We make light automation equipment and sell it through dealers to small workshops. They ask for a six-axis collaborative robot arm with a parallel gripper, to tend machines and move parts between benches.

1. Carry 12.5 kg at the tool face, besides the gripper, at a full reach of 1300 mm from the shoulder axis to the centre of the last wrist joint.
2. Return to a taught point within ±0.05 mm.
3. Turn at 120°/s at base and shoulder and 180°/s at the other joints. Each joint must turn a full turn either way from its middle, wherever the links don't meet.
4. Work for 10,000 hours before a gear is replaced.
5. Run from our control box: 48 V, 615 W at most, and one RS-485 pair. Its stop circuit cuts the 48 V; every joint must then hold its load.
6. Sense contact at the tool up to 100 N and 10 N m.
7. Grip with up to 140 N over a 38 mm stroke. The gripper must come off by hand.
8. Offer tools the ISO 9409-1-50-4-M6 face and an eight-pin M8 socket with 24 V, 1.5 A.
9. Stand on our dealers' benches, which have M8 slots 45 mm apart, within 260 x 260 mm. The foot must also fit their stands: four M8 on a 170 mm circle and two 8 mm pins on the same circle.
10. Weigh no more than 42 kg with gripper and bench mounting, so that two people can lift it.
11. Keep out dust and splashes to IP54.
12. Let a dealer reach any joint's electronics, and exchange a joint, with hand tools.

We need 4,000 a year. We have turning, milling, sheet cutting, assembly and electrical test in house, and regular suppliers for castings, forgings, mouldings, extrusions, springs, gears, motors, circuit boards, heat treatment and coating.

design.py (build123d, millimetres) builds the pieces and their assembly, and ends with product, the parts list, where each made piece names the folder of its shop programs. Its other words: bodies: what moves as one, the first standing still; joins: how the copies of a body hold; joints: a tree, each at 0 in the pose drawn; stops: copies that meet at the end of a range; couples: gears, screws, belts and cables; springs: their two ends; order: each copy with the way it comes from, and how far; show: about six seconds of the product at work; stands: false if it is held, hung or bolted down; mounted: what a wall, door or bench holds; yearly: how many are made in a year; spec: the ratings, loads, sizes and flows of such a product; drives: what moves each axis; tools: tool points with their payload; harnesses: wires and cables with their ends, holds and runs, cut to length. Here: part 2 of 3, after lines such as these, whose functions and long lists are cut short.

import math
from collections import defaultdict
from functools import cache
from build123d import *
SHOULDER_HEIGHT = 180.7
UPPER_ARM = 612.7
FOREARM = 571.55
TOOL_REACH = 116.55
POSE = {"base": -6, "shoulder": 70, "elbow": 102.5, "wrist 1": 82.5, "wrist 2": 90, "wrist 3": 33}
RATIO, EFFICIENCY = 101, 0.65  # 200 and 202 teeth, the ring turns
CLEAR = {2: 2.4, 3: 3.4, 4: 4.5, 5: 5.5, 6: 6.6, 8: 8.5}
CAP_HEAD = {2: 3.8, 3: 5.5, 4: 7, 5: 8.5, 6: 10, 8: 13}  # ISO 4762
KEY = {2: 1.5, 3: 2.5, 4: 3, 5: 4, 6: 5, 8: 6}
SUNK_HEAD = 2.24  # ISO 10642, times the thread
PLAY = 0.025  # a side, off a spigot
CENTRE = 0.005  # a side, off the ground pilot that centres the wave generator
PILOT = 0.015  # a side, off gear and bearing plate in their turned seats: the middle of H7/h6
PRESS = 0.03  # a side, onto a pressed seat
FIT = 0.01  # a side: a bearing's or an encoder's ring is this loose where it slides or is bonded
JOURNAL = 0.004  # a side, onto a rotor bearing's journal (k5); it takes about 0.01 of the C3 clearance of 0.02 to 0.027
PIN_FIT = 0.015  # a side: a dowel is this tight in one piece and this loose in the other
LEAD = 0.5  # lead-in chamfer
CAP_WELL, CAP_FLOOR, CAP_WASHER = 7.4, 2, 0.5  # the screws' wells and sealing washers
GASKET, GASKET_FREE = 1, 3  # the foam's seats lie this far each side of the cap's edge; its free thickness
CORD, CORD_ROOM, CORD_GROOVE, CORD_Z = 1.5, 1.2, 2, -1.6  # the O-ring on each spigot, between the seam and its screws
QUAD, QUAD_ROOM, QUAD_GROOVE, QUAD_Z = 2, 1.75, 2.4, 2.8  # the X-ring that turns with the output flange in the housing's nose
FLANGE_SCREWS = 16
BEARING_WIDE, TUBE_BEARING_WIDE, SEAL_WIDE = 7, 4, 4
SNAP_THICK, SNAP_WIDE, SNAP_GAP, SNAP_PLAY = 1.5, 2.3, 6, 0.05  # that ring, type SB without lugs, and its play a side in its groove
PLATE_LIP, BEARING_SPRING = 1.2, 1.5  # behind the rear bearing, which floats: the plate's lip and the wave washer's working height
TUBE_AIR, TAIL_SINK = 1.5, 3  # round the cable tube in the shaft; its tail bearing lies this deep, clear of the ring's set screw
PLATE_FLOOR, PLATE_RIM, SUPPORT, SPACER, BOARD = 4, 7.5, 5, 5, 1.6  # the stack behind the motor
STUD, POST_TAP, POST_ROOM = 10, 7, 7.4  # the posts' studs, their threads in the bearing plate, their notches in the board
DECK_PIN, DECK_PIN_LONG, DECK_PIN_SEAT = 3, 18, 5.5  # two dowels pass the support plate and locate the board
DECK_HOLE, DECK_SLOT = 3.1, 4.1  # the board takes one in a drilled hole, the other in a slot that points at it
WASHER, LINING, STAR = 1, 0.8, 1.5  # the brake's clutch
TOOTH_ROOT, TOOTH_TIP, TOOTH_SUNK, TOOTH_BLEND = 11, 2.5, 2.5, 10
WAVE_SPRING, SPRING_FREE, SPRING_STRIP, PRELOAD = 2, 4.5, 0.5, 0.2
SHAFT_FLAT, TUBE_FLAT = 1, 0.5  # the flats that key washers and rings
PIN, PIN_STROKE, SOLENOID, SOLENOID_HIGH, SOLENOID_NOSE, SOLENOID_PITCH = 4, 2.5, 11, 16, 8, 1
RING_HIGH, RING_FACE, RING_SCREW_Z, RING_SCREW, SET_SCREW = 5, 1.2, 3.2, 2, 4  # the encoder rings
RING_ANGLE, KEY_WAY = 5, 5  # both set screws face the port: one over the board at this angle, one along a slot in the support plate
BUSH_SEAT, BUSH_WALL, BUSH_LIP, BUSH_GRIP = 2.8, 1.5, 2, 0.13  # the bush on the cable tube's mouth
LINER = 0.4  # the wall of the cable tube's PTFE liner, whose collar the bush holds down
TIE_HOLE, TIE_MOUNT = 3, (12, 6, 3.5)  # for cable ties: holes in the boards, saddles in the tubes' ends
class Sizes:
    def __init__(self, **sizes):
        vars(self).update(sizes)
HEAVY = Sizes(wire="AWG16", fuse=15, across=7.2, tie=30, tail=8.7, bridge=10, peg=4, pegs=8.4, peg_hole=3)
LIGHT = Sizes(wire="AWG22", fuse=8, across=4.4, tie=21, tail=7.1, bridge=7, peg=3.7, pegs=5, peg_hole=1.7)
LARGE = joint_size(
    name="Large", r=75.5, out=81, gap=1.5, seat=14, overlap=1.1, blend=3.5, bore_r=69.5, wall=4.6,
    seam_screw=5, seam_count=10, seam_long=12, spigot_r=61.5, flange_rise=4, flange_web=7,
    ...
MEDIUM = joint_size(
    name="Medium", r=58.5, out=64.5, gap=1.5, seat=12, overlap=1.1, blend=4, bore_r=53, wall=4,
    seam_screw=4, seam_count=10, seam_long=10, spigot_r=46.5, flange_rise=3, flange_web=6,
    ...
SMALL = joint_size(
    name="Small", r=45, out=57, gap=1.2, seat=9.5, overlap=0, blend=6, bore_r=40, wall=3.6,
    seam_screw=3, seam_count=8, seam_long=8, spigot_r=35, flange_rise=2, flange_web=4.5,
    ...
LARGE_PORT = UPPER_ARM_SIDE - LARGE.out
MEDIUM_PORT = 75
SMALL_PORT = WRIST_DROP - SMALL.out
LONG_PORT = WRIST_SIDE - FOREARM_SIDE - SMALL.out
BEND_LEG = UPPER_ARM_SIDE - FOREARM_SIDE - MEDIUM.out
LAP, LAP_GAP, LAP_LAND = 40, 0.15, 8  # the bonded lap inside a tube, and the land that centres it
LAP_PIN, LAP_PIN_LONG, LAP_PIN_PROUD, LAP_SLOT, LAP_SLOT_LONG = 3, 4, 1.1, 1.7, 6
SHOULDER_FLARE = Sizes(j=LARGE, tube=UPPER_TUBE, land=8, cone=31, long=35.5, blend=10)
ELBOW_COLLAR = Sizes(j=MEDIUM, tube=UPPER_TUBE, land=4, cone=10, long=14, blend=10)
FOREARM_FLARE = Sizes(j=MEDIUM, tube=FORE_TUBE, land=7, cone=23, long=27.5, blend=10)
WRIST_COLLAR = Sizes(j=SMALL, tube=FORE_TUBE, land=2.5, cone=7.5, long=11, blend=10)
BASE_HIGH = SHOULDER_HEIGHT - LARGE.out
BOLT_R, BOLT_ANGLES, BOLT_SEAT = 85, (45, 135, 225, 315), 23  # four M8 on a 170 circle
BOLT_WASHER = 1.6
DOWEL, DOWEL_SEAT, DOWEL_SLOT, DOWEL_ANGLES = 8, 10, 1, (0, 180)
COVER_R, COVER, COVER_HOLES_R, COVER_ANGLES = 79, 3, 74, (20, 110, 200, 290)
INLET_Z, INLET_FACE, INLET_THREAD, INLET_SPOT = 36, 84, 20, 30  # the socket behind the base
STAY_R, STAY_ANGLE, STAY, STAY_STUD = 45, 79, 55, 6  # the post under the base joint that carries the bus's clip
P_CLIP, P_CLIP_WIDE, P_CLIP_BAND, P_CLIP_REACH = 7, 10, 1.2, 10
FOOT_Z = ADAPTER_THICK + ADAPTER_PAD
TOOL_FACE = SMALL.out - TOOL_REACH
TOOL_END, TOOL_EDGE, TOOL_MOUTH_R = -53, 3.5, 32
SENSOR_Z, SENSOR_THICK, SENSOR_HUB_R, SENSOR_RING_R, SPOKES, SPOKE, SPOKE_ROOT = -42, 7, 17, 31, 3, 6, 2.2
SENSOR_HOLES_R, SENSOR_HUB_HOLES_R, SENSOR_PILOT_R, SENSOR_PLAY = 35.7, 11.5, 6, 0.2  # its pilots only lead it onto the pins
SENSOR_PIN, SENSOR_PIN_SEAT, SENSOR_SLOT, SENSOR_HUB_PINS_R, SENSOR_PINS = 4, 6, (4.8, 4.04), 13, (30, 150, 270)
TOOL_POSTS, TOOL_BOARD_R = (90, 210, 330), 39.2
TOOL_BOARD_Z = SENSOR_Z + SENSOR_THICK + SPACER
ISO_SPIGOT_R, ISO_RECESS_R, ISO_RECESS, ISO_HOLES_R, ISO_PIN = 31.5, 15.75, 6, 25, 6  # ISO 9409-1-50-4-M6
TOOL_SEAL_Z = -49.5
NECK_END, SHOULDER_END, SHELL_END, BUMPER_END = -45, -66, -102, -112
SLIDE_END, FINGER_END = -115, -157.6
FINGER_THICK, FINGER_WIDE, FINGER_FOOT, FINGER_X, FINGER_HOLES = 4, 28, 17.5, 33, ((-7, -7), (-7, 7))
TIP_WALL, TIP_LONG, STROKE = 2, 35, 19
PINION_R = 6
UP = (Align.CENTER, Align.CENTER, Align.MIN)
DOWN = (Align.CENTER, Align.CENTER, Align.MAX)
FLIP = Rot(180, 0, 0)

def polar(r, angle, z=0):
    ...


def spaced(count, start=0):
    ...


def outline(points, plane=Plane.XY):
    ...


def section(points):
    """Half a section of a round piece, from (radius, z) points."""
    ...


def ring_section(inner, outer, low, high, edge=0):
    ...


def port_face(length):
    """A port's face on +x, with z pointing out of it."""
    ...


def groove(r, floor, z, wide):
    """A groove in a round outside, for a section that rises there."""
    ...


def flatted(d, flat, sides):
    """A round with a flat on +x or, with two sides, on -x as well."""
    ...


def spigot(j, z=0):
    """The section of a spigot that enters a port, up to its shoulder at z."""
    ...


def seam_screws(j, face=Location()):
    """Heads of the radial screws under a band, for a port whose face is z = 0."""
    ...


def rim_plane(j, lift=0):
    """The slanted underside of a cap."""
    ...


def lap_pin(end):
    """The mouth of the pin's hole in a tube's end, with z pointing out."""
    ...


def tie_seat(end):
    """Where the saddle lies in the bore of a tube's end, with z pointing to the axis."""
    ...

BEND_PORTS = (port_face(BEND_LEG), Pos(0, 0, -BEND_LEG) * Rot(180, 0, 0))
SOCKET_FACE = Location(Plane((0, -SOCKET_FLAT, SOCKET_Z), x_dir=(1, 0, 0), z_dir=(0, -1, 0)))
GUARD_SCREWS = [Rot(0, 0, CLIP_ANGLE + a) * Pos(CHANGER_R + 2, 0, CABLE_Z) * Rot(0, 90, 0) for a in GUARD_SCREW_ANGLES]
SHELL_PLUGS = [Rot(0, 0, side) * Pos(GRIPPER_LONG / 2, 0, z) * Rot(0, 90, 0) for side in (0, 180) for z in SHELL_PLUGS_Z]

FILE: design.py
def make_gripper_slide():
    outer = FINGER_X + FINGER_THICK
    with BuildPart() as slide:
        with Locations((outer, 0, SLIDE_END)):
            Box(outer - STROKE, FINGER_WIDE, SHELL_END - SLIDE_END, align=(Align.MAX, Align.CENTER, Align.MIN))
        with Locations((outer, PINION_R + 0.1, SHELL_END)):  # rack
            Box(50, 17.9 - PINION_R, 8, align=(Align.MAX, Align.MIN, Align.MIN))
        with Locations(*[(FINGER_X + x, y, SLIDE_END) for x, y in FINGER_HOLES]):
            Hole(4 / 2, 9)
    return slide.part


def make_gripper_pinion():
    with BuildPart() as pinion:
        with Locations((0, 0, SHELL_END + 0.5)):
            Cylinder(PINION_R, 7.5, align=UP)
            Cylinder(3, 24, align=UP)
    return pinion.part


def finger_outline():
    """The finger's profile; x = 0 is its gripping side, y = 0 the slide's face."""
    end = FINGER_END + TIP_WALL - SLIDE_END
    heel = FINGER_THICK - FINGER_FOOT
    return [(heel, 0), (heel, -FINGER_THICK), (0, -FINGER_THICK, 1), (0, end, LEAD), (FINGER_THICK, end, LEAD), (FINGER_THICK, 0)]


def make_finger():
    with BuildPart() as finger:
        extrude(outline(finger_outline(), Plane.XZ), FINGER_WIDE / 2, both=True)
        with Locations(*FINGER_HOLES):
            Hole(CLEAR[4] / 2, FINGER_THICK)
    return finger.part


def fingertip_outside():
    with BuildPart() as tip:
        Box(FINGER_THICK + 2 * TIP_WALL, FINGER_WIDE + 2 * TIP_WALL, TIP_LONG, align=UP)
        fillet(tip.edges().filter_by(Axis.X).group_by(Axis.Z)[0], 4)
        fillet([edge for face in tip.faces().filter_by(Axis.X) for edge in face.edges() if edge.center().Z < TIP_LONG], 1.5)
    return tip.part


def make_fingertip():
    with BuildPart() as tip:
        add(fingertip_outside())
        with Locations((0, 0, TIP_WALL)):  # stretched over the finger
            Box(FINGER_THICK - 0.2, FINGER_WIDE - 0.8, TIP_LONG, align=UP, mode=Mode.SUBTRACT)
    return tip.part


def make_tool_socket():  # M8, eight pins, IEC 61076-2-104
    with BuildPart() as socket:
        with BuildSketch():
            RegularPolygon(5.5, 6, major_radius=False)
        extrude(amount=2)
        with Locations((0, 0, -6)):
            Cylinder(4, 13, align=UP)
    return socket.part


PLUG_HIGH, PLUG_LONG, PLUG_DROOP = 12, 24, 20


def make_tool_plug():  # M8, angled; the cable leaves along +x; its coupling nut is drawn as one with it
    with BuildPart() as plug:
        revolve(section([(4, 2.5), (5.2, 2.5, 0.4), (5.2, PLUG_HIGH + 5.5, -3), (0, PLUG_HIGH + 5.5), (0, 7), (4, 7)]), Axis.Z)
        with Locations(Pos(0, 0, PLUG_HIGH) * Rot(0, 90, 0)):
            Cylinder(4.8, 10, align=UP)
        with Locations(Pos(10, 0, PLUG_HIGH) * Rot(0, 90, 0)):
            Cone(4.8, 3.4, PLUG_LONG - 10, align=UP)
    return plug.part


# ================================================================ inside a joint: made pieces
def flange_section(j):
    rim_r, rim_top, bore = j.nose_r - 0.4, j.nose + 2 * QUAD_Z, j.tube[0] / 2 + 0.5
    return [*spigot(j, -j.out), (rim_r, -j.out), *groove(rim_r, j.nose_r - QUAD_ROOM, j.nose + QUAD_Z, QUAD_GROOVE),
            (rim_r, rim_top, LEAD), (j.spline_r + PLAY, rim_top, LEAD), (j.spline_r + PLAY, j.gear_face),
            (bore, j.gear_face), (bore, j.dish_z, LEAD), (j.spigot_r, j.dish_z, -0.8)]


def make_output_flange(j):
    with BuildPart() as flange:
        revolve(section(flange_section(j)), Axis.Z)
        with Locations(*[polar(j.spline_holes_r, a, j.gear_face) for a in spaced(FLANGE_SCREWS)]):
            Hole(CLEAR[j.gear_screw] / 2)
        with Locations(*seam_screws(j, Pos(0, 0, -j.out))):
            Hole(j.seam_screw / 2, j.seam_long + 1)
        if j is LARGE:  # the circular spline closes it from behind
            with Locations(polar(STAY_R, STAY_ANGLE, j.gear_face)):
                Hole(4 / 2)
    return flange.part


def cable_tube_section(j):
    """It slips through its two bearings, so that the flange comes off with its screws."""
    r, bore, seat, head = j.tube[0] / 2, j.tube_bore / 2, j.ring_seat / 2 - FIT, j.tube_head
    neck = [(r - FIT, j.wave_z + 5), (seat, j.wave_z + 9)] * (j.tail != j.tube)
    return [(bore, head, -1.5), (r + 2, head, 0.3), (r + 2, j.dish_z), (r + 0.5 + PRESS, j.dish_z),
            (r + 0.5 + PRESS, j.wave_z, 0.2), (r - FIT, j.wave_z), *neck, (seat, j.tube_top, 0.3), (bore, j.tube_top, 0.3)]


def make_cable_tube(j):
    with BuildPart() as tube:
        revolve(section(cable_tube_section(j)), Axis.Z)
        with Locations((j.ring_seat / 2 - TUBE_FLAT - PLAY, 0, j.tube_flat_z)):
            Box(2, j.ring_seat, j.tube_top, align=(Align.MIN, Align.CENTER, Align.MIN), mode=Mode.SUBTRACT)
    return tube.part


def make_cable_bush(j):
    bore, seat, outer = j.tube_bore / 2 - LINER, j.ring_seat / 2 - FIT - BUSH_GRIP, j.ring_seat / 2 + BUSH_WALL
    with BuildPart() as bush:
        revolve(section([(seat, -BUSH_SEAT, 0.3), (outer + 0.1, -BUSH_SEAT), (outer, BUSH_LIP, -1), (bore, BUSH_LIP, -1.8),
                         (bore, 0), (seat, 0)]), Axis.Z)
    return bush.part


def shaft_section(j, stock=0):
    """With stock, as turned before its pilot, seal track and journals are ground."""
    bore, low, pilot = j.tube[0] / 2 + TUBE_AIR, j.wave_z + TUBE_BEARING_WIDE, j.tube[1] / 2 + FIT - CENTRE + stock
    front, rear, stub = j.front[0] / 2, j.rear[0] / 2, j.stub / 2 - FIT
    track, fore, aft = j.track_r + stock, front + JOURNAL + stock, rear + JOURNAL + stock
    seat, rotor_z, collar = j.rotor_bore / 2 - 0.015, j.stack_z - 2, rear + (j.rear[1] - j.rear[0]) / 8
    tail, neck = j.tail[1] / 2 + FIT, j.tail[0] / 2 + TUBE_AIR
    step = [(neck, j.web_top), (bore, j.web_top)] * (neck < bore)
    return [(bore, low, 0.3), (pilot, low, 0.3), (pilot, j.wave_top), (track, j.wave_top, LEAD),
            (track, j.front_z - 1), (fore, j.front_z - 0.5), (fore, j.front_top), (front + 1.6, j.front_top),
            (front + 1.6, j.web_top + 2), (seat + 2, j.web_top + 2, 0.3), (seat + 2, rotor_z, 0.3),
            (seat, rotor_z), (seat, rotor_z + j.stack + 4, 0.3), (collar, rotor_z + j.stack + 4), (collar, j.rear_z),
            (aft, j.rear_z), (aft, j.clutch_z, 0.3 + stock), (stub, j.clutch_z),
            *groove(stub, j.groove / 2, j.clip_z + j.clip / 2 - 0.05, j.clip + 0.1), (stub, j.shaft_top, 0.3),
            (tail, j.shaft_top, 0.3), (tail, j.tail_z), (neck, j.tail_z, 0.3), *step]


def make_motor_shaft(j):
    with BuildPart() as shaft:
        revolve(section(shaft_section(j)), Axis.Z)
        with Locations(*[polar(j.wave_holes_r, a, j.wave_top) for a in spaced(4)]):
            Cylinder(j.wave_screw / 2, j.wave_screw_long - j.wave_long + 1.5, align=UP, mode=Mode.SUBTRACT)
        with Locations((0, 0, j.clutch_z)):
            with PolarLocations(j.stub / 2 - SHAFT_FLAT - PLAY, 2):
                Box(2, j.stub, j.shaft_top, align=(Align.MIN, Align.CENTER, Align.MIN), mode=Mode.SUBTRACT)
    return shaft.part


def bearing_plate_section(j):
    seat, lip_r, lip_z = j.rear[1] / 2 + FIT, j.bearing_spring[0] / 2, j.rear_top + BEARING_SPRING
    pilot = j.barrel_r - PILOT
    return [(seat, j.rear_z, LEAD), (seat + 2, j.rear_z), (seat + 2, j.barrel_top - 2), (pilot, j.barrel_top - 2, LEAD),
            (pilot, j.barrel_top), (j.plate_r, j.barrel_top, 0.3), (j.plate_r, j.support_z, 0.3), (j.boss_r - 3.5, j.support_z, 0.3),
            (j.boss_r - 3.5, j.plate_top, -0.8), (lip_r, j.plate_top), (lip_r, lip_z), (seat, lip_z)]


def post_places(j, z=0):
    """Where the cap's posts and the board's own stand."""
    return [polar(j.post_r, a, z) for a in j.posts] + [polar(j.boss_r, a, z) for a in j.board_angles]


def make_bearing_plate(j):
    with BuildPart() as plate:
        revolve(section(bearing_plate_section(j)), Axis.Z)
        with Locations(*[polar(j.boss_r, a, j.support_z) for a in j.plate_angles]):
            Hole(CLEAR[3] / 2)
        with Locations(*[polar(j.boss_r, a, j.support_z) for a in j.pin_angles]):
            Hole(DECK_PIN / 2 - PIN_FIT)
        with Locations(*post_places(j, j.support_z)):
            Hole(3 / 2, POST_TAP)
    return plate.part


def make_keyed_washer(j):
    with BuildPart() as washer:
        with BuildSketch():
            Circle(j.lining_r)
            add(flatted(j.stub + 0.1, SHAFT_FLAT, 2), mode=Mode.SUBTRACT)
        extrude(amount=WASHER)
    return washer.part


def make_star_wheel(j):
    """When the pin drops at full speed, one tooth and the narrow ring spring, and take up the wheel's own 0.1 to 0.25 J.
    Taper and blend spread that to about 1000 MPa, or 1200 in the large wheel with its six teeth, against a yield of 1350."""
    root, tip = j.lining_r - TOOTH_SUNK, j.pin_r + PIN / 2 - 0.5
    tooth = outline([(root, -TOOTH_ROOT / 2), (tip, -TOOTH_TIP / 2), (tip, TOOTH_TIP / 2), (root, TOOTH_ROOT / 2)])
    with BuildPart() as star:
        with BuildSketch() as flat:
            with Locations(Rot(0, 0, 90 + 180 / j.star_teeth)):  # the circle starts inside a tooth
                Circle(j.lining_r)
            with PolarLocations(0, j.star_teeth, start_angle=90 + 180 / j.star_teeth):
                add(tooth)
            fillet(flat.vertices().sort_by_distance((0, 0, 0))[:2 * j.star_teeth], TOOTH_BLEND)
            fillet(flat.vertices().sort_by_distance((0, 0, 0))[-2 * j.star_teeth:], 0.8)
            Circle(j.stub / 2 + 0.15, mode=Mode.SUBTRACT)
        extrude(amount=STAR)
    return star.part


def deck(r, flat):
    """The outline of a support plate or board; the wires pass its flat."""
    with BuildSketch() as disc:
        Circle(r)
        split(bisect_by=Plane.YZ.offset(flat), keep=Keep.BOTTOM)
    return disc.sketch


def make_support_plate(j):
    with BuildPart() as plate:
        extrude(deck(j.plate_r, j.board_flat), SUPPORT)
        Hole(j.ring_r + 1)
        Box(j.plate_r, KEY_WAY, SUPPORT, align=(Align.MIN, Align.CENTER, Align.MIN), mode=Mode.SUBTRACT)
        with Locations(*[polar(j.boss_r, a) for a in j.plate_angles + j.pin_angles], *post_places(j)):
            Hole(CLEAR[3] / 2)
        with Locations((0, j.pin_r)):
            Hole(SOLENOID_NOSE / 2)
    return plate.part


def ahead(socket, reach, aside=0, z=0):
    """A point before a socket's middle."""
    x, y, angle = socket
    return tuple((Pos(x, y, z) * Rot(0, 0, angle) * Pos(reach, aside, 0)).position)


def tie_holes(socket, size):
    return [(*ahead(socket, size.tie, side * size.bridge / 2)[:2], TIE_HOLE) for side in (-1, 1)]


def drive_board_outline(j):
    with BuildSketch() as board:
        add(deck(j.board_r, j.board_flat))
        with Locations(*[Rot(0, 0, a) * Pos(j.post_r + 5, 0, 0) for a in j.posts]):
            SlotCenterToCenter(10, POST_ROOM, mode=Mode.SUBTRACT)
    return board.sketch


def drive_board_windows(j):
    """x, y and diameter of the holes for cable tube, solenoid and cable ties."""
    return [(0, 0, j.ring_seat + 1), (0, j.pin_r, SOLENOID + 1), *[hole for ref in j.ties for hole in tie_holes(j.sockets[ref], j.buses[ref])]]


def dowel_seats(j):
    """The middles of the board's hole and slot, and the slot's angle."""
    return *[polar(j.boss_r, a)[:2] for a in j.pin_angles], sum(j.pin_angles) / 2 + 90


def peg_holes(socket, size):
    return [(*ahead(socket, size.peg, side * size.pegs / 2)[:2], size.peg_hole) for side in (-1, 1)]


def make_board(shape, holes, screws):
    with BuildPart() as board:
        extrude(shape, BOARD)
        for x, y, across in (*holes, *[(x, y, 3.2) for x, y, _ in screws]):
            with Locations((x, y)):
                Hole(across / 2)
    return board.part


def make_drive_board(j):
    pegs = [hole for ref, size in j.buses.items() for hole in peg_holes(j.sockets[ref], size)]
    if j is LARGE:  # the motor's socket has pegs too
        pegs += [(*ahead(j.sockets["J3"], side * 8, -2.4)[:2], HEAVY.peg_hole) for side in (-1, 1)]
    hole, slot, angle = dowel_seats(j)
    with BuildPart() as board:
        add(make_board(drive_board_outline(j), [*drive_board_windows(j), *pegs, (*hole, DECK_HOLE)], [polar(j.boss_r, a) for a in j.board_angles]))
        with BuildSketch():
            with Locations(slot):
                SlotOverall(DECK_SLOT, DECK_HOLE, rotation=angle)
        extrude(amount=BOARD, mode=Mode.SUBTRACT)
    return board.part


TOOL_BOARD_FLAT, GAUGE_LEAD, GAUGE_HOLE = -35, (24, 0), 10
TOOL_SOCKETS = {"J1": (7, 8.5, 180), "J2": (0, -6), "J3": (22, 16)}  # bus, tool socket, gauges; the bus's tie lies between two screw heads
TOOL_WINDOWS = [(*GAUGE_LEAD, GAUGE_HOLE), *tie_holes(TOOL_SOCKETS["J1"], LIGHT)]


def tool_board_outline():
    with BuildSketch() as board:
        add(deck(TOOL_BOARD_R, -TOOL_BOARD_FLAT), rotation=-90)
    return board.sketch


def make_tool_board():
    return make_board(tool_board_outline(), TOOL_WINDOWS + peg_holes(TOOL_SOCKETS["J1"], LIGHT), [polar(SENSOR_HOLES_R, a) for a in TOOL_POSTS])


# ================================================================ bought units
def make_ring(inner, outer, high, edge=0):
    """Washers and linings, by their diameters."""
    with BuildPart() as ring:
        revolve(section(ring_section(inner / 2, outer / 2, 0, high, edge)), Axis.Z)
    return ring.part


def make_lining(j):
    return make_ring(j.lining_bore, 2 * j.lining_r, LINING)


def make_wave_spring(j):
    """Three turns of strip at their working height, drawn flat with a block at each crest"""
    high = WAVE_SPRING + PRELOAD
    with BuildPart() as spring:
        with Locations(*[(0, 0, k * (high - SPRING_STRIP) / 2) for k in range(3)]):
            add(make_ring(j.stub + 0.2, 2 * j.lining_r, SPRING_STRIP))
        with PolarLocations(j.stub / 4 + j.lining_r / 2, 3):
            Box(3, 3, high, align=UP)
    return spring.part


def make_bearing_spring(j):
    """Three waves, at their working height."""
    wave = (BEARING_SPRING + PRELOAD - SPRING_STRIP) / 2
    rims = [Edge.make_spline([polar(across / 2, a, wave + wave * math.cos(math.radians(3 * a))) for a in spaced(36)], periodic=True)
            for across in j.bearing_spring]
    with BuildPart() as spring:
        extrude(Face.make_surface_from_curves(*rims), SPRING_STRIP, dir=(0, 0, 1))
    return spring.part


def make_tube_liner(j):
    outer, inner, collar = j.tube_bore / 2 - FIT, j.tube_bore / 2 - LINER, j.ring_seat / 2 - TUBE_FLAT
    with BuildPart() as liner:
        revolve(section([(inner, j.tube_head), (outer, j.tube_head), (outer, j.tube_top), (collar, j.tube_top),
                         (collar, j.bush_z), (inner, j.bush_z, -LINER)]), Axis.Z)
    return liner.part


def ring_screw(r):
    """A place on the axis of an encoder ring's set screw, with z pointing out."""
    return Pos(r, 0, RING_SCREW_Z) * Rot(0, 90, 0)


def make_encoder_ring(j, seat, flat, face):
    """Its tracks lie at z = 0. The output ring is bored right through; the motor ring caps the shaft's end with its face."""
    with BuildPart() as ring:
        Cylinder(j.ring_r, RING_HIGH, align=UP)
        with BuildSketch(Plane.XY.offset(face)):
            add(flatted(seat, flat, 1))
        extrude(amount=RING_HIGH, mode=Mode.SUBTRACT)
        if face:
            Hole(j.ring_seat / 2 + 0.5)
        with Locations(ring_screw(j.ring_r)):
            Hole(RING_SCREW / 2, j.ring_r - seat / 2 + flat + 0.5)
    return ring.part


def make_motor_ring(j):
    return make_encoder_ring(j, j.stub, SHAFT_FLAT, RING_FACE)


def make_output_ring(j):
    return make_encoder_ring(j, j.ring_seat, TUBE_FLAT, 0)


def make_spigot_seal(j):
    with BuildPart() as ring:
        Torus(j.bore_r - CORD_ROOM / 2, CORD / 2)
    return ring.part


def make_output_seal(j):
    r, lobe = j.nose_r - QUAD_ROOM / 2, 0.2 * QUAD
    with BuildPart() as ring:
        with BuildSketch(Plane.XZ):
            with Locations((r, 0)):
                Rectangle(0.7 * QUAD, 0.7 * QUAD)
                with GridLocations(QUAD - 2 * lobe, QUAD - 2 * lobe, 2, 2):
                    Circle(lobe)
        revolve(axis=Axis.Z)
    return ring.part


def ball_track(sizes, wide, air=0):
    """The room that a bearing's balls sweep."""
    return Pos(0, 0, wide / 2) * Torus(sum(sizes) / 4, 0.15 * (sizes[1] - sizes[0]) + air)


def make_inner_ring(sizes, wide):
    bore, outside = sizes
    track = ball_track(sizes, wide, PLAY)
    with BuildPart() as ring:
        add(make_ring(bore, bore + 0.32 * (outside - bore), wide, min(0.3, wide / 16)))
        add(track, mode=Mode.SUBTRACT)
    return ring.part


def make_outer_ring(sizes, wide):
    """Drawn as one with its balls and seals"""
    bore, outside = sizes
    inner, outer = bore / 2 + 0.16 * (outside - bore) + 0.05, outside / 2
    seal, balls = (inner + outer) / 2, ball_track(sizes, wide)
    with BuildPart() as ring:
        revolve(section([(inner, 0.3), (seal, 0.3), (seal, 0), (outer, 0, 0.3), (outer, wide, 0.3), (seal, wide),
                         (seal, wide - 0.3), (inner, wide - 0.3)]), Axis.Z)
        add(balls)
    return ring.part


def make_shaft_seal(j):
    shaft, outer = j.track_r, j.seal / 2
    with BuildPart() as seal:
        revolve(section([(shaft - 0.1, 0.8), (shaft + 0.9, 0.4), (shaft + 1.6, SEAL_WIDE - 1), (outer - 1, SEAL_WIDE - 1),
                         (outer - 1, 0), (outer + 0.1, 0), (outer + 0.1, SEAL_WIDE, 0.3), (shaft + 0.6, SEAL_WIDE)]), Axis.Z)
    return seal.part


def raceway(j, side):
    """The V that the crossed rollers run in, from the front to the rear; side 1 is the outer ring's."""
    z, half, r = j.race_z + 0.6 * j.race_long, j.roller / math.sqrt(2) + 0.1, j.race_r + side * 0.1
    return [(r, z - half), (r + side * half, z), (r, z + half)]


def make_outer_race(j):
    front, back = j.race_z + 0.5, j.race_z + j.race_long
    with BuildPart() as race:
        revolve(section([(j.gear_r - PILOT, back), (j.gear_r - PILOT, front, 0.3), (j.race_r + 0.1, front), *raceway(j, 1),
                         (j.race_r + 0.1, back)]), Axis.Z)
        with PolarLocations(j.gear_holes_r, 12, 15):
            Hole(CLEAR[j.gear_screw] / 2, 100)
    return race.part


def make_inner_race(j):
    back = j.race_z + j.race_long - 0.3
    with BuildPart() as race:
        revolve(section([(j.pitch_r + 1.5, back), (j.pitch_r + 1.5, j.race_z), (j.race_r - 1.3, j.race_z), (j.race_r - 1.3, j.race_z + 3.5),
                         (j.race_r - 0.1, j.race_z + 3.5), *raceway(j, -1), (j.race_r - 0.1, back)]), Axis.Z)
        with Locations(*[polar(j.spline_holes_r, a, j.race_z) for a in spaced(FLANGE_SCREWS)]):
            Hole(j.gear_screw / 2, 2 * j.gear_screw + 1)
    return race.part


def make_race_seal(j):
    with BuildPart() as seal:
        revolve(section(ring_section(j.race_r - 1.4, j.race_r + 0.25, j.race_z + 0.7, j.race_z + 3.2)), Axis.Z)
    return seal.part


def make_rollers(j):
    z = j.race_z + 0.6 * j.race_long
    with BuildPart() as rollers:
        revolve(section(ring_section(j.race_r - 0.3, j.race_r + 0.3, z - 0.3, z + 0.3)), Axis.Z)  # spacers
        with Locations(*[Rot(0, 0, a) * Pos(j.race_r, 0, z) * Rot(0, 45 if k % 2 else -45, 0) for k, a in enumerate(spaced(36, 5))]):
            Cylinder(j.roller / 2, j.roller - 0.1)
    return rollers.part


def make_flexspline(j):  # without its teeth
    back, r = j.gear_seat, j.pitch_r
    with BuildPart() as hat:
        revolve(section([(r - 0.7, j.wave_z), (r, j.wave_z), (r, j.wave_top + 1), (r - 0.3, j.wave_top + 2), (r - 0.3, back - 1.1, -1),
                         (j.race_r + 0.1, back - 1.1), (j.race_r + 0.1, back - j.brim), (j.gear_r - PILOT, back - j.brim),
                         (j.gear_r - PILOT, back, LEAD), (j.race_r + 0.1, back), (j.race_r - 0.5, back - 0.7), (r - 0.7, back - 0.7, -1.4)]), Axis.Z)
        with PolarLocations(j.gear_holes_r, 12, 15):
            Hole(CLEAR[j.gear_screw] / 2, 100)
    return hat.part


def make_circular_spline(j):  # without its teeth
    with BuildPart() as ring:
        revolve(section(ring_section(j.pitch_r + 0.1, j.spline_r, j.gear_face, j.race_z, LEAD)), Axis.Z)
        with PolarLocations(j.spline_holes_r, FLANGE_SCREWS):
            Hole(CLEAR[j.gear_screw] / 2, 100)
    return ring.part


def make_wave_generator(j):
    """An oval cam, its balls and its thin outer race."""
    outer, ball, middle = j.pitch_r - 0.8, 0.08 * j.pitch_r, j.wave_z + j.wave_long / 2
    track = outer - 0.8 - ball
    with BuildPart() as cam:
        with BuildSketch(Plane.XY.offset(j.wave_z)):
            Ellipse(track - ball + 0.45, track - ball + 0.2)
            Circle(j.tube[1] / 2 + FIT, mode=Mode.SUBTRACT)
            with PolarLocations(j.wave_holes_r, 4):
                Circle(CLEAR[j.wave_screw] / 2, mode=Mode.SUBTRACT)
        extrude(amount=j.wave_long)
        chamfer([e for e in cam.edges().filter_by(GeomType.CIRCLE) if e.radius > 5], LEAD)
        revolve(section(ring_section(outer - 1, outer, j.wave_z, j.wave_top)), Axis.Z)
        with Locations(*[Rot(0, 0, a) * Pos(track, 0, middle) * Rot(0, 0, 90) for a in spaced(23, 4)]):
            Sphere(ball)
    return cam.part


def make_stator(j):
    with BuildPart() as stack:
        revolve(section(ring_section(j.air_r, j.stator_r, j.stack_z, j.stack_z + j.stack, 0.3)), Axis.Z)
        with Locations((0, 0, j.stack_z)):
            with PolarLocations(j.air_r, j.slots, 10):
                Box(2.4, 1.2, j.stack, align=UP, mode=Mode.SUBTRACT)
    return stack.part


def make_windings(j):
    with BuildPart() as windings:
        for low, end in ((j.stack_z - j.winding, j.stack_z - j.winding), (j.stack_z + j.stack, j.stack_z + j.stack + j.winding)):
            revolve(section(ring_section(j.air_r + 1.3, j.stator_r - j.stator_rim, low, low + j.winding, 0.8)), Axis.Z)
            with Locations((0, 0, end)):
                with PolarLocations((j.air_r + j.stator_r) / 2, j.slots, 10):
                    Box(j.stator_r - j.air_r, 1, 1.5 * j.winding, mode=Mode.SUBTRACT)
    return windings.part


def make_rotor(j):
    with BuildPart() as rotor:
        revolve(section(ring_section(j.rotor_bore / 2, j.air_r - 0.6, j.stack_z - 2, j.stack_z + j.stack + 2, LEAD)), Axis.Z)
        with PolarLocations(j.air_r - 0.6, j.poles, 180 / j.poles):
            Box(4, 0.5, 100, mode=Mode.SUBTRACT)
    return rotor.part


CORE, CORE_Z, CORE_TOP, SPRING_HIGH = 5.5, 1 + PIN_STROKE, 10, 4.5  # the solenoid's plunger, lifted


def make_solenoid():
    with BuildPart() as coil:
        revolve(section([(PIN / 2 + 0.05, -SUPPORT), (SOLENOID_NOSE / 2, -SUPPORT, 0.4), (SOLENOID_NOSE / 2, 0), (SOLENOID / 2, 0),
                         (SOLENOID / 2, SOLENOID_HIGH, LEAD), (0, SOLENOID_HIGH), (0, CORE_TOP), (1.4, CORE_TOP),
                         (1.4, CORE_TOP + SPRING_HIGH), (CORE / 2 + 0.05, CORE_TOP + SPRING_HIGH),
                         (CORE / 2 + 0.05, CORE_Z - PIN_STROKE), (PIN / 2 + 0.05, CORE_Z - PIN_STROKE)]), Axis.Z)
    return coil.part


def make_brake_pin():
    """The solenoid's nose guides it to just above the star wheel."""
    with BuildPart() as pin:
        revolve(section([(0, -SUPPORT), (PIN / 2, -SUPPORT, 0.3), (PIN / 2, CORE_Z), (CORE / 2, CORE_Z), (CORE / 2, CORE_TOP), (0, CORE_TOP)]), Axis.Z)
    return pin.part

def make_circlip(j):  # DIN 471
    inner, back, lug = j.groove / 2, 2.3 * j.clip, 3.3 * j.clip
    with BuildPart() as clip:
        with BuildSketch():
            with Locations((0, 0.2 * back)):
                Circle(inner + 0.8 * back)
            Rectangle(11.6, inner + lug, align=(Align.CENTER, Align.MAX))
            Circle(inner + lug, mode=Mode.INTERSECT)
            Circle(inner, mode=Mode.SUBTRACT)
            Rectangle(3.6, 2 * inner, align=(Align.CENTER, Align.MAX), mode=Mode.SUBTRACT)
            with Locations((-3.8, 0.6 - inner - lug / 2), (3.8, 0.6 - inner - lug / 2)):
                Circle(1, mode=Mode.SUBTRACT)
        extrude(amount=j.clip)
    return clip.part


def make_snap_ring(j):  # type SB, for a bore
    with BuildPart() as ring:
        with BuildSketch():
            Circle(j.snap_groove / 2)
            Circle(j.snap_groove / 2 - SNAP_WIDE, mode=Mode.SUBTRACT)
            Rectangle(SNAP_GAP, j.snap_groove, align=(Align.CENTER, Align.MAX), mode=Mode.SUBTRACT)
        extrude(amount=SNAP_THICK)
    return ring.part


def make_post(long, stud=STUD, d=3):
    """A hexagon standoff, male and female."""
    with BuildPart() as post:
        with BuildSketch():
            RegularPolygon(CAP_HEAD[d] / 2, 6, major_radius=False, rotation=30)
        extrude(amount=long)
        Cylinder(d / 2, stud, align=DOWN)
        with Locations((0, 0, long)):
            Hole(d / 2, min(long - 1, 8))
    return post.part


def make_p_clip():
    """Drawn shut; its tabs lie on z = 0, and its loop toward -x."""
    loop = Pos(-P_CLIP_REACH, 0, P_CLIP / 2 + P_CLIP_BAND) * Rot(90, 0, 0)
    with BuildPart() as clip:
        Cylinder(P_CLIP_WIDE / 2, 2 * P_CLIP_BAND, align=UP)
        Box(P_CLIP_REACH, P_CLIP_WIDE, 2 * P_CLIP_BAND, align=(Align.MAX, Align.CENTER, Align.MIN))
        Hole(CLEAR[4] / 2)
        with Locations(loop):
            Cylinder(P_CLIP / 2 + P_CLIP_BAND, P_CLIP_WIDE)
            Cylinder(P_CLIP / 2, P_CLIP_WIDE, mode=Mode.SUBTRACT)
    return clip.part


def make_tie_mount():
    long, wide, high = TIE_MOUNT
    with BuildPart() as mount:
        Box(long, wide, high, align=UP)
        with Locations((0, 0, high / 2)):
            Box(long / 3, wide, high - 2, mode=Mode.SUBTRACT)
    return mount.part


def make_screw(d, long, head="cap"):
    """ISO 4762 cap, ISO 7380 button or ISO 10642 countersunk screw."""
    r = d / 2
    crown = {"cap": [(r, 0), (CAP_HEAD[d] / 2, 0), (CAP_HEAD[d] / 2, d, d / 10), (0, d)],
             "button": [(r, 0), (0.95 * d, 0), (0.95 * d, 0.12 * d), (0.6 * d, 0.55 * d, -0.2 * d), (0, 0.55 * d)],
             "sunk": [(r, r - SUNK_HEAD * r), (SUNK_HEAD * r, 0), (0, 0)]}[head]
    with BuildPart() as screw:
        revolve(section([(0, -long), (r, -long, d / 10), *crown]), Axis.Z)
        with BuildSketch(Plane.XY.offset(crown[-1][1])):
            RegularPolygon(KEY[d] / 2 * (1 if head == "cap" else 0.8), 6, major_radius=False)
        extrude(amount=-0.4 * d, mode=Mode.SUBTRACT)
    return screw.part


def make_set_screw(d, long):  # ISO 4026
    with BuildPart() as screw:
        revolve(section([(0, -long), (d / 2, -long, 0.12 * d), (d / 2, 0), (0, 0)]), Axis.Z)
        with BuildSketch():
            RegularPolygon(d / 4, 6, major_radius=False)
        extrude(amount=-d / 2, mode=Mode.SUBTRACT)
    return screw.part


def make_dowel(d, long):
    with BuildPart() as pin:
        revolve(section([(0, 0), (d / 2, 0, d / 10), (d / 2, long, d / 10), (0, long)]), Axis.Z)
    return pin.part


INLET_DEEP = 16


def make_inlet():  # M23, six pins, on an M20 x 1.5 thread
    with BuildPart() as inlet:
        revolve(section([(0, -INLET_DEEP), (INLET_THREAD / 2, -INLET_DEEP, 1), (INLET_THREAD / 2, 0), (11.5, 0), (11.5, 24, 0.8),
                         (9.5, 24), (9.5, 10), (0, 10)]), Axis.Z)
        with BuildSketch():
            RegularPolygon(12.5, 6, major_radius=False)
        extrude(amount=12)
        with Locations((0, 0, 12)):
            with PolarLocations(5.5, 6):
                Cylinder(1, 8, align=UP)
    return inlet.part


def make_tool_seal():
    with BuildPart() as ring:
        Torus(TOOL_MOUTH_R - 0.85, 1)
    return ring.part


FOIL, GAUGE_R, GAUGE_LONG = 0.3, 21.5, 5


def make_gauge_foil():
    """Six half bridges on one flexible carrier, folded over the spokes near the hub. On each spoke one pair lies on the two flanks and
    one, lengthwise and across, on top; both gauges of a pair are equally warm, so that their drift cancels."""
    with BuildPart() as foil:
        with BuildSketch():
            Circle(GAUGE_LEAD[0] + 1.5)
            Circle(GAUGE_LEAD[0] - 1.5, mode=Mode.SUBTRACT)
        extrude(amount=FOIL)
        with PolarLocations(GAUGE_R, SPOKES):
            with Locations((0, 0, FOIL)):
                Box(GAUGE_LONG, SPOKE + 2 * FOIL, SENSOR_THICK - 1, align=DOWN)
            Box(GAUGE_LONG, SPOKE, SENSOR_THICK, align=DOWN, mode=Mode.SUBTRACT)
    return foil.part


def make_thermal_pad(size):
    with BuildPart() as pad:
        Box(*size, SPACER + 1, align=UP)
    return pad.part


# ================================================================ where the links stand
def turned(name):
    return Rot(0, 0, POSE[name])


def hung_on(face, port):
    """The frame of a housing whose port lies on this face."""
    return face * port_face(port).inverse()


BENCH = Pos(0, 0, TOOL_REACH - FINGER_END - FOOT_Z - SHOULDER_HEIGHT
            - polar(UPPER_ARM, POSE["shoulder"])[0] - polar(FOREARM, POSE["shoulder"] + POSE["elbow"])[0])
FOOT = BENCH * Pos(0, 0, FOOT_Z)
BASE_SEAM = FOOT * Pos(0, 0, BASE_HIGH)
OUTPUT_1 = BASE_SEAM * Pos(0, 0, LARGE.out)
HOUSING_1 = OUTPUT_1 * turned("base")
SHOULDER_SEAM = HOUSING_1 * port_face(LARGE_PORT)
OUTPUT_2 = SHOULDER_SEAM * Pos(0, 0, LARGE.out)
HOUSING_2 = OUTPUT_2 * turned("shoulder")
UPPER_START = HOUSING_2 * port_face(LARGE_PORT)
UPPER_END = UPPER_START * Pos(0, 0, UPPER_ARM - LARGE_PORT - MEDIUM_PORT) * Rot(180, 0, 0)
HOUSING_3 = hung_on(UPPER_END, MEDIUM_PORT)
OUTPUT_3 = HOUSING_3 * turned("elbow")
ELBOW_SEAM = OUTPUT_3 * Pos(0, 0, -MEDIUM.out)
BEND = hung_on(ELBOW_SEAM, BEND_LEG)
FORE_START = BEND * BEND_PORTS[1]
FORE_END = FORE_START * Pos(0, 0, FOREARM - BEND_LEG - SMALL_PORT) * Rot(0, 180, 0)
HOUSING_4 = hung_on(FORE_END, SMALL_PORT)
OUTPUT_4 = HOUSING_4 * turned("wrist 1")
WRIST_1_SEAM = OUTPUT_4 * Pos(0, 0, -SMALL.out)
HOUSING_5 = hung_on(WRIST_1_SEAM, LONG_PORT)
OUTPUT_5 = HOUSING_5 * turned("wrist 2")
WRIST_2_SEAM = OUTPUT_5 * Pos(0, 0, -SMALL.out)
HOUSING_6 = hung_on(WRIST_2_SEAM, SMALL_PORT)
OUTPUT_6 = HOUSING_6 * turned("wrist 3")
TOOL = OUTPUT_6 * Pos(0, 0, -SMALL.out)
HAND = TOOL * Pos(0, 0, TOOL_FACE)
PLUG = TOOL * SOCKET_FACE * Rot(0, 0, 180 + PLUG_DROOP)
INLET = FOOT * Location(Plane((0, INLET_FACE, INLET_Z), x_dir=(1, 0, 0), z_dir=(0, 1, 0)))


def at(frame, point=(0, 0, 0)):
    return [round(v, 4) for v in (frame * Pos(point)).position]


def way(frame, direction=(0, 0, 1)):
    return [round(v, 7) for v in (frame * Pos(direction)).position - frame.position]


# ================================================================ copies, joins and order of assembly
COPIES, BODIES = defaultdict(list), defaultdict(list, {"base": []})
JOINS, JOINTS, COUPLES, DRIVES, STOPS, SPRINGS, SCREWS = [], [], [], [], [], [], {}


def place(name, body, frame):
    """Enters one copy of a piece, and gives the copy's name."""
    COPIES[name].append(frame)
    BODIES[body].append(f"{name}-{len(COPIES[name])}")
    return BODIES[body][-1]


def screw(d, long, body, frame, head="cap"):
    """All but the button screws come coated with thread lock"""
    kind, standard = {"cap": ("Cap", "ISO4762"), "button": ("Button", "ISO7380"), "sunk": ("Countersunk", "ISO10642")}[head]
    name = f"{kind} screw M{d}x{long}"
    strong = any(d == j.gear_screw and long in (j.gear_screw_long, j.flange_screw_long) for j in (LARGE, MEDIUM, SMALL))
    SCREWS[name] = {"bought": f"{standard} M{d}x{long}" + " 12.9" * strong, "finish": "blackened steel" if strong else "zinc steel"}
    return place(name, body, frame)


def put(names, frame, travel, direction=(0, 0, 1)):
    return {"put": [names] if isinstance(names, str) else list(names), "from": way(frame, direction), "travel": travel}


def screws(d, long, body, frames, travel, head="cap"):
    return put([screw(d, long, body, frame, head) for frame in frames], frames[0], travel)


def join(a, b, how):
    JOINS.append([a, b, how])


def bearing(name, frame, shaft, shaft_body, seat, seat_body):
    """Pressed on the shaft with retaining compound and bonded in the seat, where these are named; else that ring slides."""
    inner, outer = place(f"{name} inner ring", shaft_body, frame), place(f"{name} outer ring", seat_body, frame)
    if shaft:
        join(inner, shaft, "press")
    if seat:
        join(outer, seat, "glue")
    return [inner, outer]


def stretched_on(name, body, frame):
    return {"put": [place(name, body, frame)], "in_place": "opened"}  # a closed rubber ring, stretched over what it sits on


def seam(j, body, face):
    """The screws round a port, and the band that is stretched over them."""
    steps = [screws(j.seam_screw, j.seam_long, body, [head], j.seam_long + 1, "sunk") for head in seam_screws(j, face)]
    return [*steps, stretched_on(f"{j.name} band", body, face)]


def joint_unit(name, j, housing_name, frame, output, case, link, inverted=False):
    """One complete joint. Its housing belongs to the body case and its output to link;
    an inverted joint stands on its output."""
    spin, slip, catch = f"{name} rotor", f"{name} brake clutch", f"{name} brake pin"
    front, deep = frame * FLIP, j.out + j.crown

    def part(piece, body, z=0):
        return place(f"{j.name} {piece}", body, (output if body == link else frame) * Pos(0, 0, z))

    housing = place(housing_name, case, frame)
    seal = part("shaft seal", case, j.seal_z)
    stator, windings = part("stator", case), part("windings", case)
    shaft, rotor, wave = part("motor shaft", spin), part("rotor", spin), part("wave generator", spin)
    plate, support = part("bearing plate", case), part("support plate", case, j.support_z)
    flexspline, spline = part("flexspline", case), part("circular spline", link)
    races = [part("outer race", case), part("crossed rollers", case), part("race seal", case), part("inner race", link)]
    clocked = frame * Rot(0, 0, RING_ANGLE)
    flange, tube = part("output flange", link), place(f"{j.name} cable tube", link, clocked)
    star = part("star wheel", slip, j.star_z)
    backing, under, over = (part("keyed washer", spin, z) for z in (j.clutch_z, j.star_z - LINING - WASHER, j.clip_z - WASHER))
    linings = [part("brake lining", spin, z) for z in (j.star_z - LINING, j.star_z + STAR)]
    clutch = part("wave spring", spin, j.clutch_z + WASHER)  # it presses the linings on the star wheel, which slips only in a hard stop
    on_shaft, on_tube = frame * Pos(0, 0, j.motor_ring_z) * FLIP, clocked * Pos(0, 0, j.output_ring_z)
    motor_screw = on_shaft * ring_screw(j.stub / 2 - SHAFT_FLAT - PLAY + SET_SCREW)
    output_screw = on_tube * ring_screw(j.ring_seat / 2 - TUBE_FLAT - PLAY + SET_SCREW)
    board, bush = part("drive board", case, j.board_z), part("cable bush", link, j.bush_z)
    brake = frame * Pos(0, j.pin_r, j.deck_z)
    solenoid, pin = place("Brake solenoid", case, brake), place("Brake pin", catch, brake)
    spring = place("Brake spring", case, brake * Pos(0, 0, CORE_TOP))
    pad = place("Small thermal pad" if j is SMALL else "Thermal pad", case, frame * Pos(*j.pad_at, j.deck_z))
    dowels = [place("Deck dowel", case, frame * Pos(polar(j.boss_r, a, j.support_z - DECK_PIN_SEAT))) for a in j.pin_angles]
    feet = [frame * Rot(0, 0, a) * Pos(j.boss_r, 0, j.deck_z) for a in j.board_angles]

    for a, b, how in ((seal, housing, "press"), (stator, housing, "glue"), (rotor, shaft, "glue"), (tube, flange, "press"),
                      (linings[0], under, "glue"), (linings[1], over, "glue"), (pad, support, "glue"), (bush, tube, "press"),
                      *[(dowel, plate, "press") for dowel in dowels]):
        join(a, b, how)
    steps = [
        {"put": [housing]},
        put(bearing(f"{j.name} front bearing", frame * Pos(0, 0, j.front_z), shaft, spin, housing, case), frame, deep),
        put(part("snap ring", case, j.front_top), frame, deep),
        put([stator, windings], frame, deep),
        {"group": spin, "steps": [{"put": [shaft]}, put(rotor, frame, deep)]},
        put(f"@{spin}", frame, deep),
        put(bearing(f"{j.name} rear bearing", frame * Pos(0, 0, j.rear_z), shaft, spin, None, case), frame, deep),
        put(part("bearing spring", case, j.rear_top - PRELOAD / 2), frame, deep),
        {"group": f"{name} plate", "steps": [{"put": [plate]}, put(dowels, frame, 20)]},
        put(f"@{name} plate", frame, deep),
        put(seal, front, deep),
        put([flexspline, *races, spline, wave], front, deep),
        screws(j.gear_screw, j.gear_screw_long, case, [frame * Pos(polar(j.gear_holes_r, a, j.race_z + 0.5)) * FLIP for a in spaced(12, 15)], 60),
        screws(j.wave_screw, j.wave_screw_long, spin, [frame * Pos(polar(j.wave_holes_r, a, j.wave_z)) * FLIP for a in spaced(4)], 40),
        put(bearing(f"{j.name} tube bearing", frame * Pos(0, 0, j.wave_z), None, link, wave, spin), front, 30),  # against the shaft's end
        {"group": f"{name} output", "steps": [
            {"put": [flange]}, put(tube, front, deep), stretched_on(f"{j.name} output seal", link, output * Pos(0, 0, j.nose + QUAD_Z)),
            stretched_on(f"{j.name} spigot seal", link, output * Pos(0, 0, CORD_Z - j.out))]},
        put(f"@{name} output", front, deep),
        screws(j.gear_screw, j.flange_screw_long, link, [output * Pos(polar(j.spline_holes_r, a, j.dish_z)) * FLIP for a in spaced(FLANGE_SCREWS)], 50),
        put(bearing(f"{j.name} tail bearing", frame * Pos(0, 0, j.tail_z), None, link, shaft, spin), frame, j.crown),  # it steadies the output ring
        {"group": f"{name} lower lining", "steps": [{"put": [under]}, put(linings[0], frame, 10)]},
        {"group": f"{name} upper lining", "steps": [{"put": [over]}, put(linings[1], front, 10)]},
        *[put(piece, frame, j.crown) for piece in (backing, clutch, f"@{name} lower lining", star, f"@{name} upper lining", part("circlip", spin, j.clip_z))],
        put(support, frame, j.crown),
        screws(3, 25, case, [frame * Pos(polar(j.boss_r, a, j.deck_z)) for a in j.plate_angles], j.crown),
        put([solenoid, pin, spring], frame, j.crown),
        put(pad, frame, j.crown),
        put([place("Board post", case, foot) for foot in feet], frame, j.crown),
        put(place(f"{j.name} motor encoder ring", spin, on_shaft), frame, j.crown),
        put(place("Set screw M2x4", spin, motor_screw), motor_screw, deep),
        put([place(f"Post M3x{long}", case, frame * Rot(0, 0, a) * Pos(j.post_r, 0, j.deck_z)) for a, long in j.posts.items()], frame, j.crown),
        put(board, frame, j.crown),
        screws(3, 5, case, [foot * Pos(0, 0, SPACER + BOARD) for foot in feet], j.crown, "button"),
        put(place(f"{j.name} output encoder ring", link, on_tube), frame, j.crown),
        put(place("Set screw M2x4", link, output_screw), output_screw, deep),
        put(part("tube liner", link), frame, deep),
        put(bush, frame, j.crown),
    ]

    on, moves = (link, case) if inverted else (case, link)
    axis = {"type": "hinge", "at": at(frame, (0, 0, j.race_z)), "axis": way(frame)}
    JOINTS.append({"name": name, "on": on, "moves": moves, **axis, "range": [-360 - POSE[name], 360 - POSE[name]]})
    JOINTS.append({"name": spin, "on": case, "moves": spin, **axis})
    JOINTS.append({"name": slip, "on": spin, "moves": slip, **axis, "at": at(frame, (0, 0, j.star_z)), "holds_by": [linings[0], star]})
    JOINTS.append({"name": catch, "type": "slide", "on": case, "moves": catch, "at": at(brake), "axis": way(front),
                   "range": [0, PIN_STROKE], "holds_by": [solenoid, pin]})  # drawn under power, lifted
    STOPS.extend({"joint": catch, "at": end, "between": [pin, solenoid]} for end in (0, PIN_STROKE))
    SPRINGS.append({"copy": spring, "from": [case, at(brake, (0, 0, CORE_TOP + SPRING_HIGH))], "to": [catch, at(brake, (0, 0, CORE_TOP))]})
    COUPLES.append({"follows": spin, "drive": name, "ratio": -RATIO if inverted else RATIO, "between": [wave, flexspline if inverted else spline], "unit": True})
    DRIVES.append({"joint": name, "by": [stator, rotor], "rated": j.rated, "peak": j.peak, "speed": j.speed, "brake": True})
    return Sizes(name=name, j=j, frame=frame, case=case, board=board, windings=windings, solenoid=solenoid,
                 last=bush, group={"group": f"{name} joint", "steps": steps})


def cap_on(unit):
    j, frame = unit.j, unit.frame
    cap = place(f"{j.name} cap", unit.case, frame)
    gasket = place(f"{j.name} cap gasket", unit.case, frame * Location(rim_plane(j, GASKET - GASKET_FREE)))
    join(gasket, cap, "glue")
    wells = [frame * Pos(polar(j.post_r, a, j.deck_z + post + CAP_FLOOR)) for a, post in j.posts.items()]
    return [{"group": f"{unit.name} cap", "steps": [{"put": [cap]}, put(gasket, frame * FLIP, 20)]},
            put(f"@{unit.name} cap", frame, j.crown),
            put([place("Sealing washer", unit.case, well) for well in wells], frame, 40),
            screws(3, 8, unit.case, [well * Pos(0, 0, CAP_WASHER) for well in wells], 40, "button")]


def arm_tube(name, body, *ends):
    """A tube and its two bonded ends, each given by its name, its sizes and its face."""
    _, first, start = ends[0]
    tube = place(name, body, start * Pos(0, 0, first.long))
    steps = [{"put": [tube]}]
    for end_name, end, face in ends:
        mouth = face * lap_pin(end)
        piece, pin = place(end_name, body, face), place("Lap pin", body, mouth * Pos(0, 0, LAP_PIN_PROUD - LAP_PIN_LONG))
        mount = place("Tie mount", body, face * tie_seat(end))
        join(pin, piece, "press")
        join(mount, piece, "glue")
        join(piece, tube, "glue")
        steps += [{"group": end_name, "steps": [{"put": [piece]}, put(pin, mouth, 10), put(mount, face, LAP),
                                                stretched_on(f"{end.j.name} spigot seal", body, face * Pos(0, 0, CORD_Z))]},
                  put(f"@{end_name}", face * FLIP, LAP + 10)]
    return [{"group": name, "steps": steps}, put(f"@{name}", start, 30)]


def slide_ring(j, body, face, direction):
    return put(place(f"{j.name} slide ring", body, face), face, 20, (0, 0, direction))


UNITS = [
    joint_unit("base", LARGE, "Large housing", HOUSING_1, OUTPUT_1, "shoulder link", "base", inverted=True),
    joint_unit("shoulder", LARGE, "Large housing", HOUSING_2, OUTPUT_2, "upper arm", "shoulder link", inverted=True),
    joint_unit("elbow", MEDIUM, "Medium housing", HOUSING_3, OUTPUT_3, "upper arm", "forearm"),
    joint_unit("wrist 1", SMALL, "Small housing", HOUSING_4, OUTPUT_4, "forearm", "wrist 1 link"),
    joint_unit("wrist 2", SMALL, "Long small housing", HOUSING_5, OUTPUT_5, "wrist 1 link", "wrist 2 link"),
    joint_unit("wrist 3", SMALL, "Small housing", HOUSING_6, OUTPUT_6, "wrist 2 link", "tool"),
]


STAY_FOOT = OUTPUT_1 * Pos(polar(STAY_R, STAY_ANGLE, LARGE.dish_z)) * FLIP
BUS_CLIP = STAY_FOOT * Pos(0, 0, STAY)


def base_steps():
    """The base joint is set on the foot and wired through it before the cover closes it."""
    plate, base = place("Adapter plate", "base", BENCH), place("Base", "base", FOOT)
    dowels = [place("Base dowel", "base", FOOT * Pos(polar(BOLT_R, a, -12))) for a in DOWEL_ANGLES]
    for dowel in dowels:
        join(dowel, plate, "press")
    under, bolts = FOOT * Pos(0, 0, COVER + 0.5) * FLIP, []
    for angle in BOLT_ANGLES:
        seat = FOOT * Pos(polar(BOLT_R, angle, BOLT_SEAT))
        bolts += [{"put": [piece], "path": [way(FOOT, (0, 0, 45)), way(FOOT, polar(60, angle))]}
                  for piece in (place("Base washer", "base", seat), screw(8, 40, "base", seat * Pos(0, 0, BOLT_WASHER)))]
    return [{"put": [plate]}, put(dowels, FOOT, 30),
            {"group": "foot", "steps": [
                {"put": [base]}, put(place("Base socket", "base", INLET), INLET, 40),
                UNITS[0].group, slide_ring(LARGE, "base", BASE_SEAM, 1), put("@base joint", BASE_SEAM, 30), *seam(LARGE, "base", BASE_SEAM),
                put(place("Clip post", "base", STAY_FOOT), under, 100), put(place("Bus clip", "base", BUS_CLIP), under, 50),
                screws(4, 8, "base", [BUS_CLIP * Pos(0, 0, 2 * P_CLIP_BAND)], 50, "button"),
                put(place("Base gasket", "base", FOOT * Pos(0, 0, COVER + 0.5)), under, 20),
                put(place("Base cover", "base", under), under, 20),
                screws(3, 10, "base", [under * Pos(polar(COVER_HOLES_R, -a, COVER)) for a in COVER_ANGLES], 20, "sunk")]},
            put("@foot", FOOT, 30), *bolts]


def tool_end_steps():
    housing, flange, sensor = (place(name, "tool", TOOL) for name in ("Tool housing", "Tool flange", "Force sensor"))
    top = SENSOR_Z + SENSOR_THICK
    foil = place("Strain gauge foil", "tool", TOOL * Pos(0, 0, top))
    join(foil, sensor, "glue")
    hub_pins, rim_pins = ([place("Sensor dowel", "tool", TOOL * Pos(polar(r, a, SENSOR_Z - 4.5))) for a in SENSOR_PINS]
                          for r in (SENSOR_HUB_PINS_R, SENSOR_HOLES_R))
    for pin in hub_pins + rim_pins:
        join(pin, flange if pin in hub_pins else housing, "press")
    return [{"group": "tool end", "steps": [
        {"put": [housing]}, put(rim_pins, TOOL, 60),
        {"group": "sensor", "steps": [
            {"put": [flange]}, put(place("Tool seal", "tool", TOOL * Pos(0, 0, TOOL_SEAL_Z)), TOOL, 20), put(hub_pins, TOOL, 20),
            {"group": "gauged body", "steps": [{"put": [sensor]}, put(foil, TOOL, 20)]}, put("@gauged body", TOOL, 20),
            screws(4, 12, "tool", [TOOL * Pos(polar(SENSOR_HUB_HOLES_R, a, top)) for a in spaced(6)], 20)]},
        put("@sensor", TOOL, 70),
        screws(3, 12, "tool", [TOOL * Pos(polar(SENSOR_HOLES_R, a, top)) for a in spaced(6)], 60),
        put([place("Post M3x5", "tool", TOOL * Rot(0, 0, a) * Pos(SENSOR_HOLES_R, 0, top)) for a in TOOL_POSTS], TOOL, 60),
        put(place("Tool board", "tool", TOOL * Pos(0, 0, TOOL_BOARD_Z)), TOOL, 50),
        screws(3, 5, "tool", [TOOL * Pos(polar(SENSOR_HOLES_R, a, TOOL_BOARD_Z + BOARD)) for a in TOOL_POSTS], 50, "button"),
        put(place("Tool socket", "tool", TOOL * SOCKET_FACE), TOOL * SOCKET_FACE, 20)]},
        put("@tool end", TOOL * FLIP, 30)]


def hand_steps():
    down = HAND * FLIP
    dowel = place("Tool dowel", "tool", HAND * Pos(polar(ISO_HOLES_R, -90, -4)))
    join(dowel, "Tool flange-1", "press")  # m6 in H7, tapped in and then shut in by the changer
    sides = {"finger": HAND, "second finger": HAND * Rot(0, 0, 180)}
    body, pinion = place("Gripper body", "tool", HAND), place("Gripper pinion", "gripper pinion", HAND)
    slides = [place("Gripper slide", name, side) for name, side in sides.items()]
    shell = [place("Gripper gasket", "tool", HAND * Pos(0, 0, SHELL_END)), place("Gripper guide plate", "tool", HAND * Pos(0, 0, SHELL_END - 2)),
             place("Gripper sole", "tool", HAND), *[place("Gripper plug", "tool", HAND * seat) for seat in SHELL_PLUGS]]
    changer = [place("Quick changer", "tool", HAND), place("Changer cable guard", "tool", HAND),
               *[place("Changer guard screw", "tool", HAND * seat) for seat in GUARD_SCREWS]]
    steps = [put(dowel, down, 20), put(changer, down, 30),
             screws(6, 12, "tool", [HAND * Pos(polar(ISO_HOLES_R, a, -4)) * FLIP for a in spaced(4, 45)], 30),
             put([body, *shell, *slides, pinion], down, 30), put(place("Changer latch", "tool", HAND), HAND, 30, (0, 1, 0))]
    for (name, side), slide in zip(sides.items(), slides):
        root = side * Pos(FINGER_X, 0, SLIDE_END)
        finger, tip = place("Finger", name, root), place("Fingertip", name, side * Pos(FINGER_X + FINGER_THICK / 2, 0, FINGER_END))
        join(tip, finger, "press")  # a sleeve, stretched on by 3 to 5%
        steps += [put(finger, down, 20), screws(4, 10, name, [root * Pos(x, y, -FINGER_THICK) * FLIP for x, y in FINGER_HOLES], 50), put(tip, down, 40)]
        JOINTS.append({"name": name, "type": "slide", "on": "tool", "moves": name, "at": at(root), "axis": way(side, (-1, 0, 0)), "range": [0, STROKE]})
        STOPS.append({"joint": name, "at": 0, "between": [slide, shell[2]]})
    STOPS.append({"joint": "finger", "at": STROKE, "between": slides})
    JOINTS.append({"name": "gripper pinion", "type": "hinge", "on": "tool", "moves": "gripper pinion", "at": at(HAND, (0, 0, SHELL_END + 15)), "axis": way(HAND)})
    feed = math.radians(PINION_R)  # mm a degree
    COUPLES.append({"follows": "gripper pinion", "drive": "finger", "ratio": 1 / feed, "between": [pinion, slides[0]], "unit": True})
    COUPLES.append({"follows": "second finger", "drive": "gripper pinion", "ratio": feed, "between": [slides[1], pinion], "unit": True})
    DRIVES.append({"joint": "finger", "by": [body, pinion], "rated": 140, "peak": 140, "speed": 225, "brake": True})
    return [*steps, put(place("Tool plug", "tool", PLUG), PLUG, 20)]


ORDER = [
    *base_steps(),
    UNITS[1].group, slide_ring(LARGE, "shoulder link", SHOULDER_SEAM, 1), put("@shoulder joint", SHOULDER_SEAM, 30),
    *seam(LARGE, "shoulder link", SHOULDER_SEAM),
    *arm_tube("Upper arm tube", "upper arm", ("Shoulder flare", SHOULDER_FLARE, UPPER_START), ("Elbow collar", ELBOW_COLLAR, UPPER_END)),
    *seam(LARGE, "upper arm", UPPER_START),
    UNITS[2].group, put("@elbow joint", UPPER_START, 30), *seam(MEDIUM, "upper arm", UPPER_END),
    slide_ring(MEDIUM, "forearm", ELBOW_SEAM, -1), put(place("Elbow bend", "forearm", BEND), ELBOW_SEAM * FLIP, 30),
    *seam(MEDIUM, "forearm", ELBOW_SEAM),
    *arm_tube("Forearm tube", "forearm", ("Forearm flare", FOREARM_FLARE, FORE_START), ("Wrist collar", WRIST_COLLAR, FORE_END)),
    *seam(MEDIUM, "forearm", FORE_START),
    UNITS[3].group, put("@wrist 1 joint", FORE_START, 30), *seam(SMALL, "forearm", FORE_END),
    UNITS[4].group, slide_ring(SMALL, "wrist 1 link", WRIST_1_SEAM, -1), put("@wrist 2 joint", WRIST_1_SEAM * FLIP, 30),
    *seam(SMALL, "wrist 1 link", WRIST_1_SEAM),
    UNITS[5].group, slide_ring(SMALL, "wrist 2 link", WRIST_2_SEAM, -1), put("@wrist 3 joint", WRIST_2_SEAM * FLIP, 30),
    *seam(SMALL, "wrist 2 link", WRIST_2_SEAM),
    slide_ring(SMALL, "tool", TOOL, -1), *tool_end_steps(), *seam(SMALL, "tool", TOOL),
    *[step for unit in UNITS for step in cap_on(unit)],
    *hand_steps(),
]

# 48 V, 7.3 A (12.8 A at most) comes from the control box, whose stop circuit cuts it, to the base socket. The controller plans each move
# within these 615 W, and the wrists' and tool's share within 5.5 A, so full torque and full speed don't come together. With the RS-485 pair
# the rail runs through J1 and J2 of each drive board to J1 of the tool board. Each drive board fuses what it passes on (15 A as far as the
# elbow, 8 A beyond), the tool board what it takes (2 A). Mains, earth and the braking resistor stay in the control box.
# Drive board: the bridge feeds the motor on J3 (18.6, 14.1 and 4.4 A all day; 19.7, 13.4 and 5.6 at peak torque), whose thermistor is on J5.
# 12 V, 0.4 A shuts off under 39 V on the bus. Through a switch of the second processor it feeds the gate drivers and the brake solenoid
# on J4, whose return the first processor switches: either one takes the torque off and drops the pin. 5 V, 0.3 A feeds the motor's reader,
# on the first processor, and the output's two, on the second; 3.3 V the processors, current amplifiers and transceiver.
# Tool board: 24 V, 1.5 A (2 A briefly) feeds the tool socket on J2 through a 2 A fuse, and by the tool cable the gripper; 3.3 V feeds the gauges on J3.
BUS_COLOURS = {"+48V": "red", "GND": "black", "A": "white", "B": "blue"}
TOOL_PINS = {"TOOL_A": "white", "TOOL_B": "brown", "DI1": "green", "DI0": "yellow", "+24V": "grey", "DO1": "pink", "DO0": "blue", "GND": "red"}
GAUGE_PINS = ["+3V3", "S1", "S2", "S3", "S4", "S5", "S6", "GND"]
# The motor's leads: their length to where the thermistor's part from them, each one's length from there, and the motor plug's height
MOTOR_LEADS = {"Large": (34, 75, 40, 29), "Medium": (32, 20, 38, 5), "Small": (32, 50, 34, 17)}


def motor_pins(j):
    return (1, 3, 4) if j is LARGE else (3, 2, 1) if j is MEDIUM else (1, 2, 3)
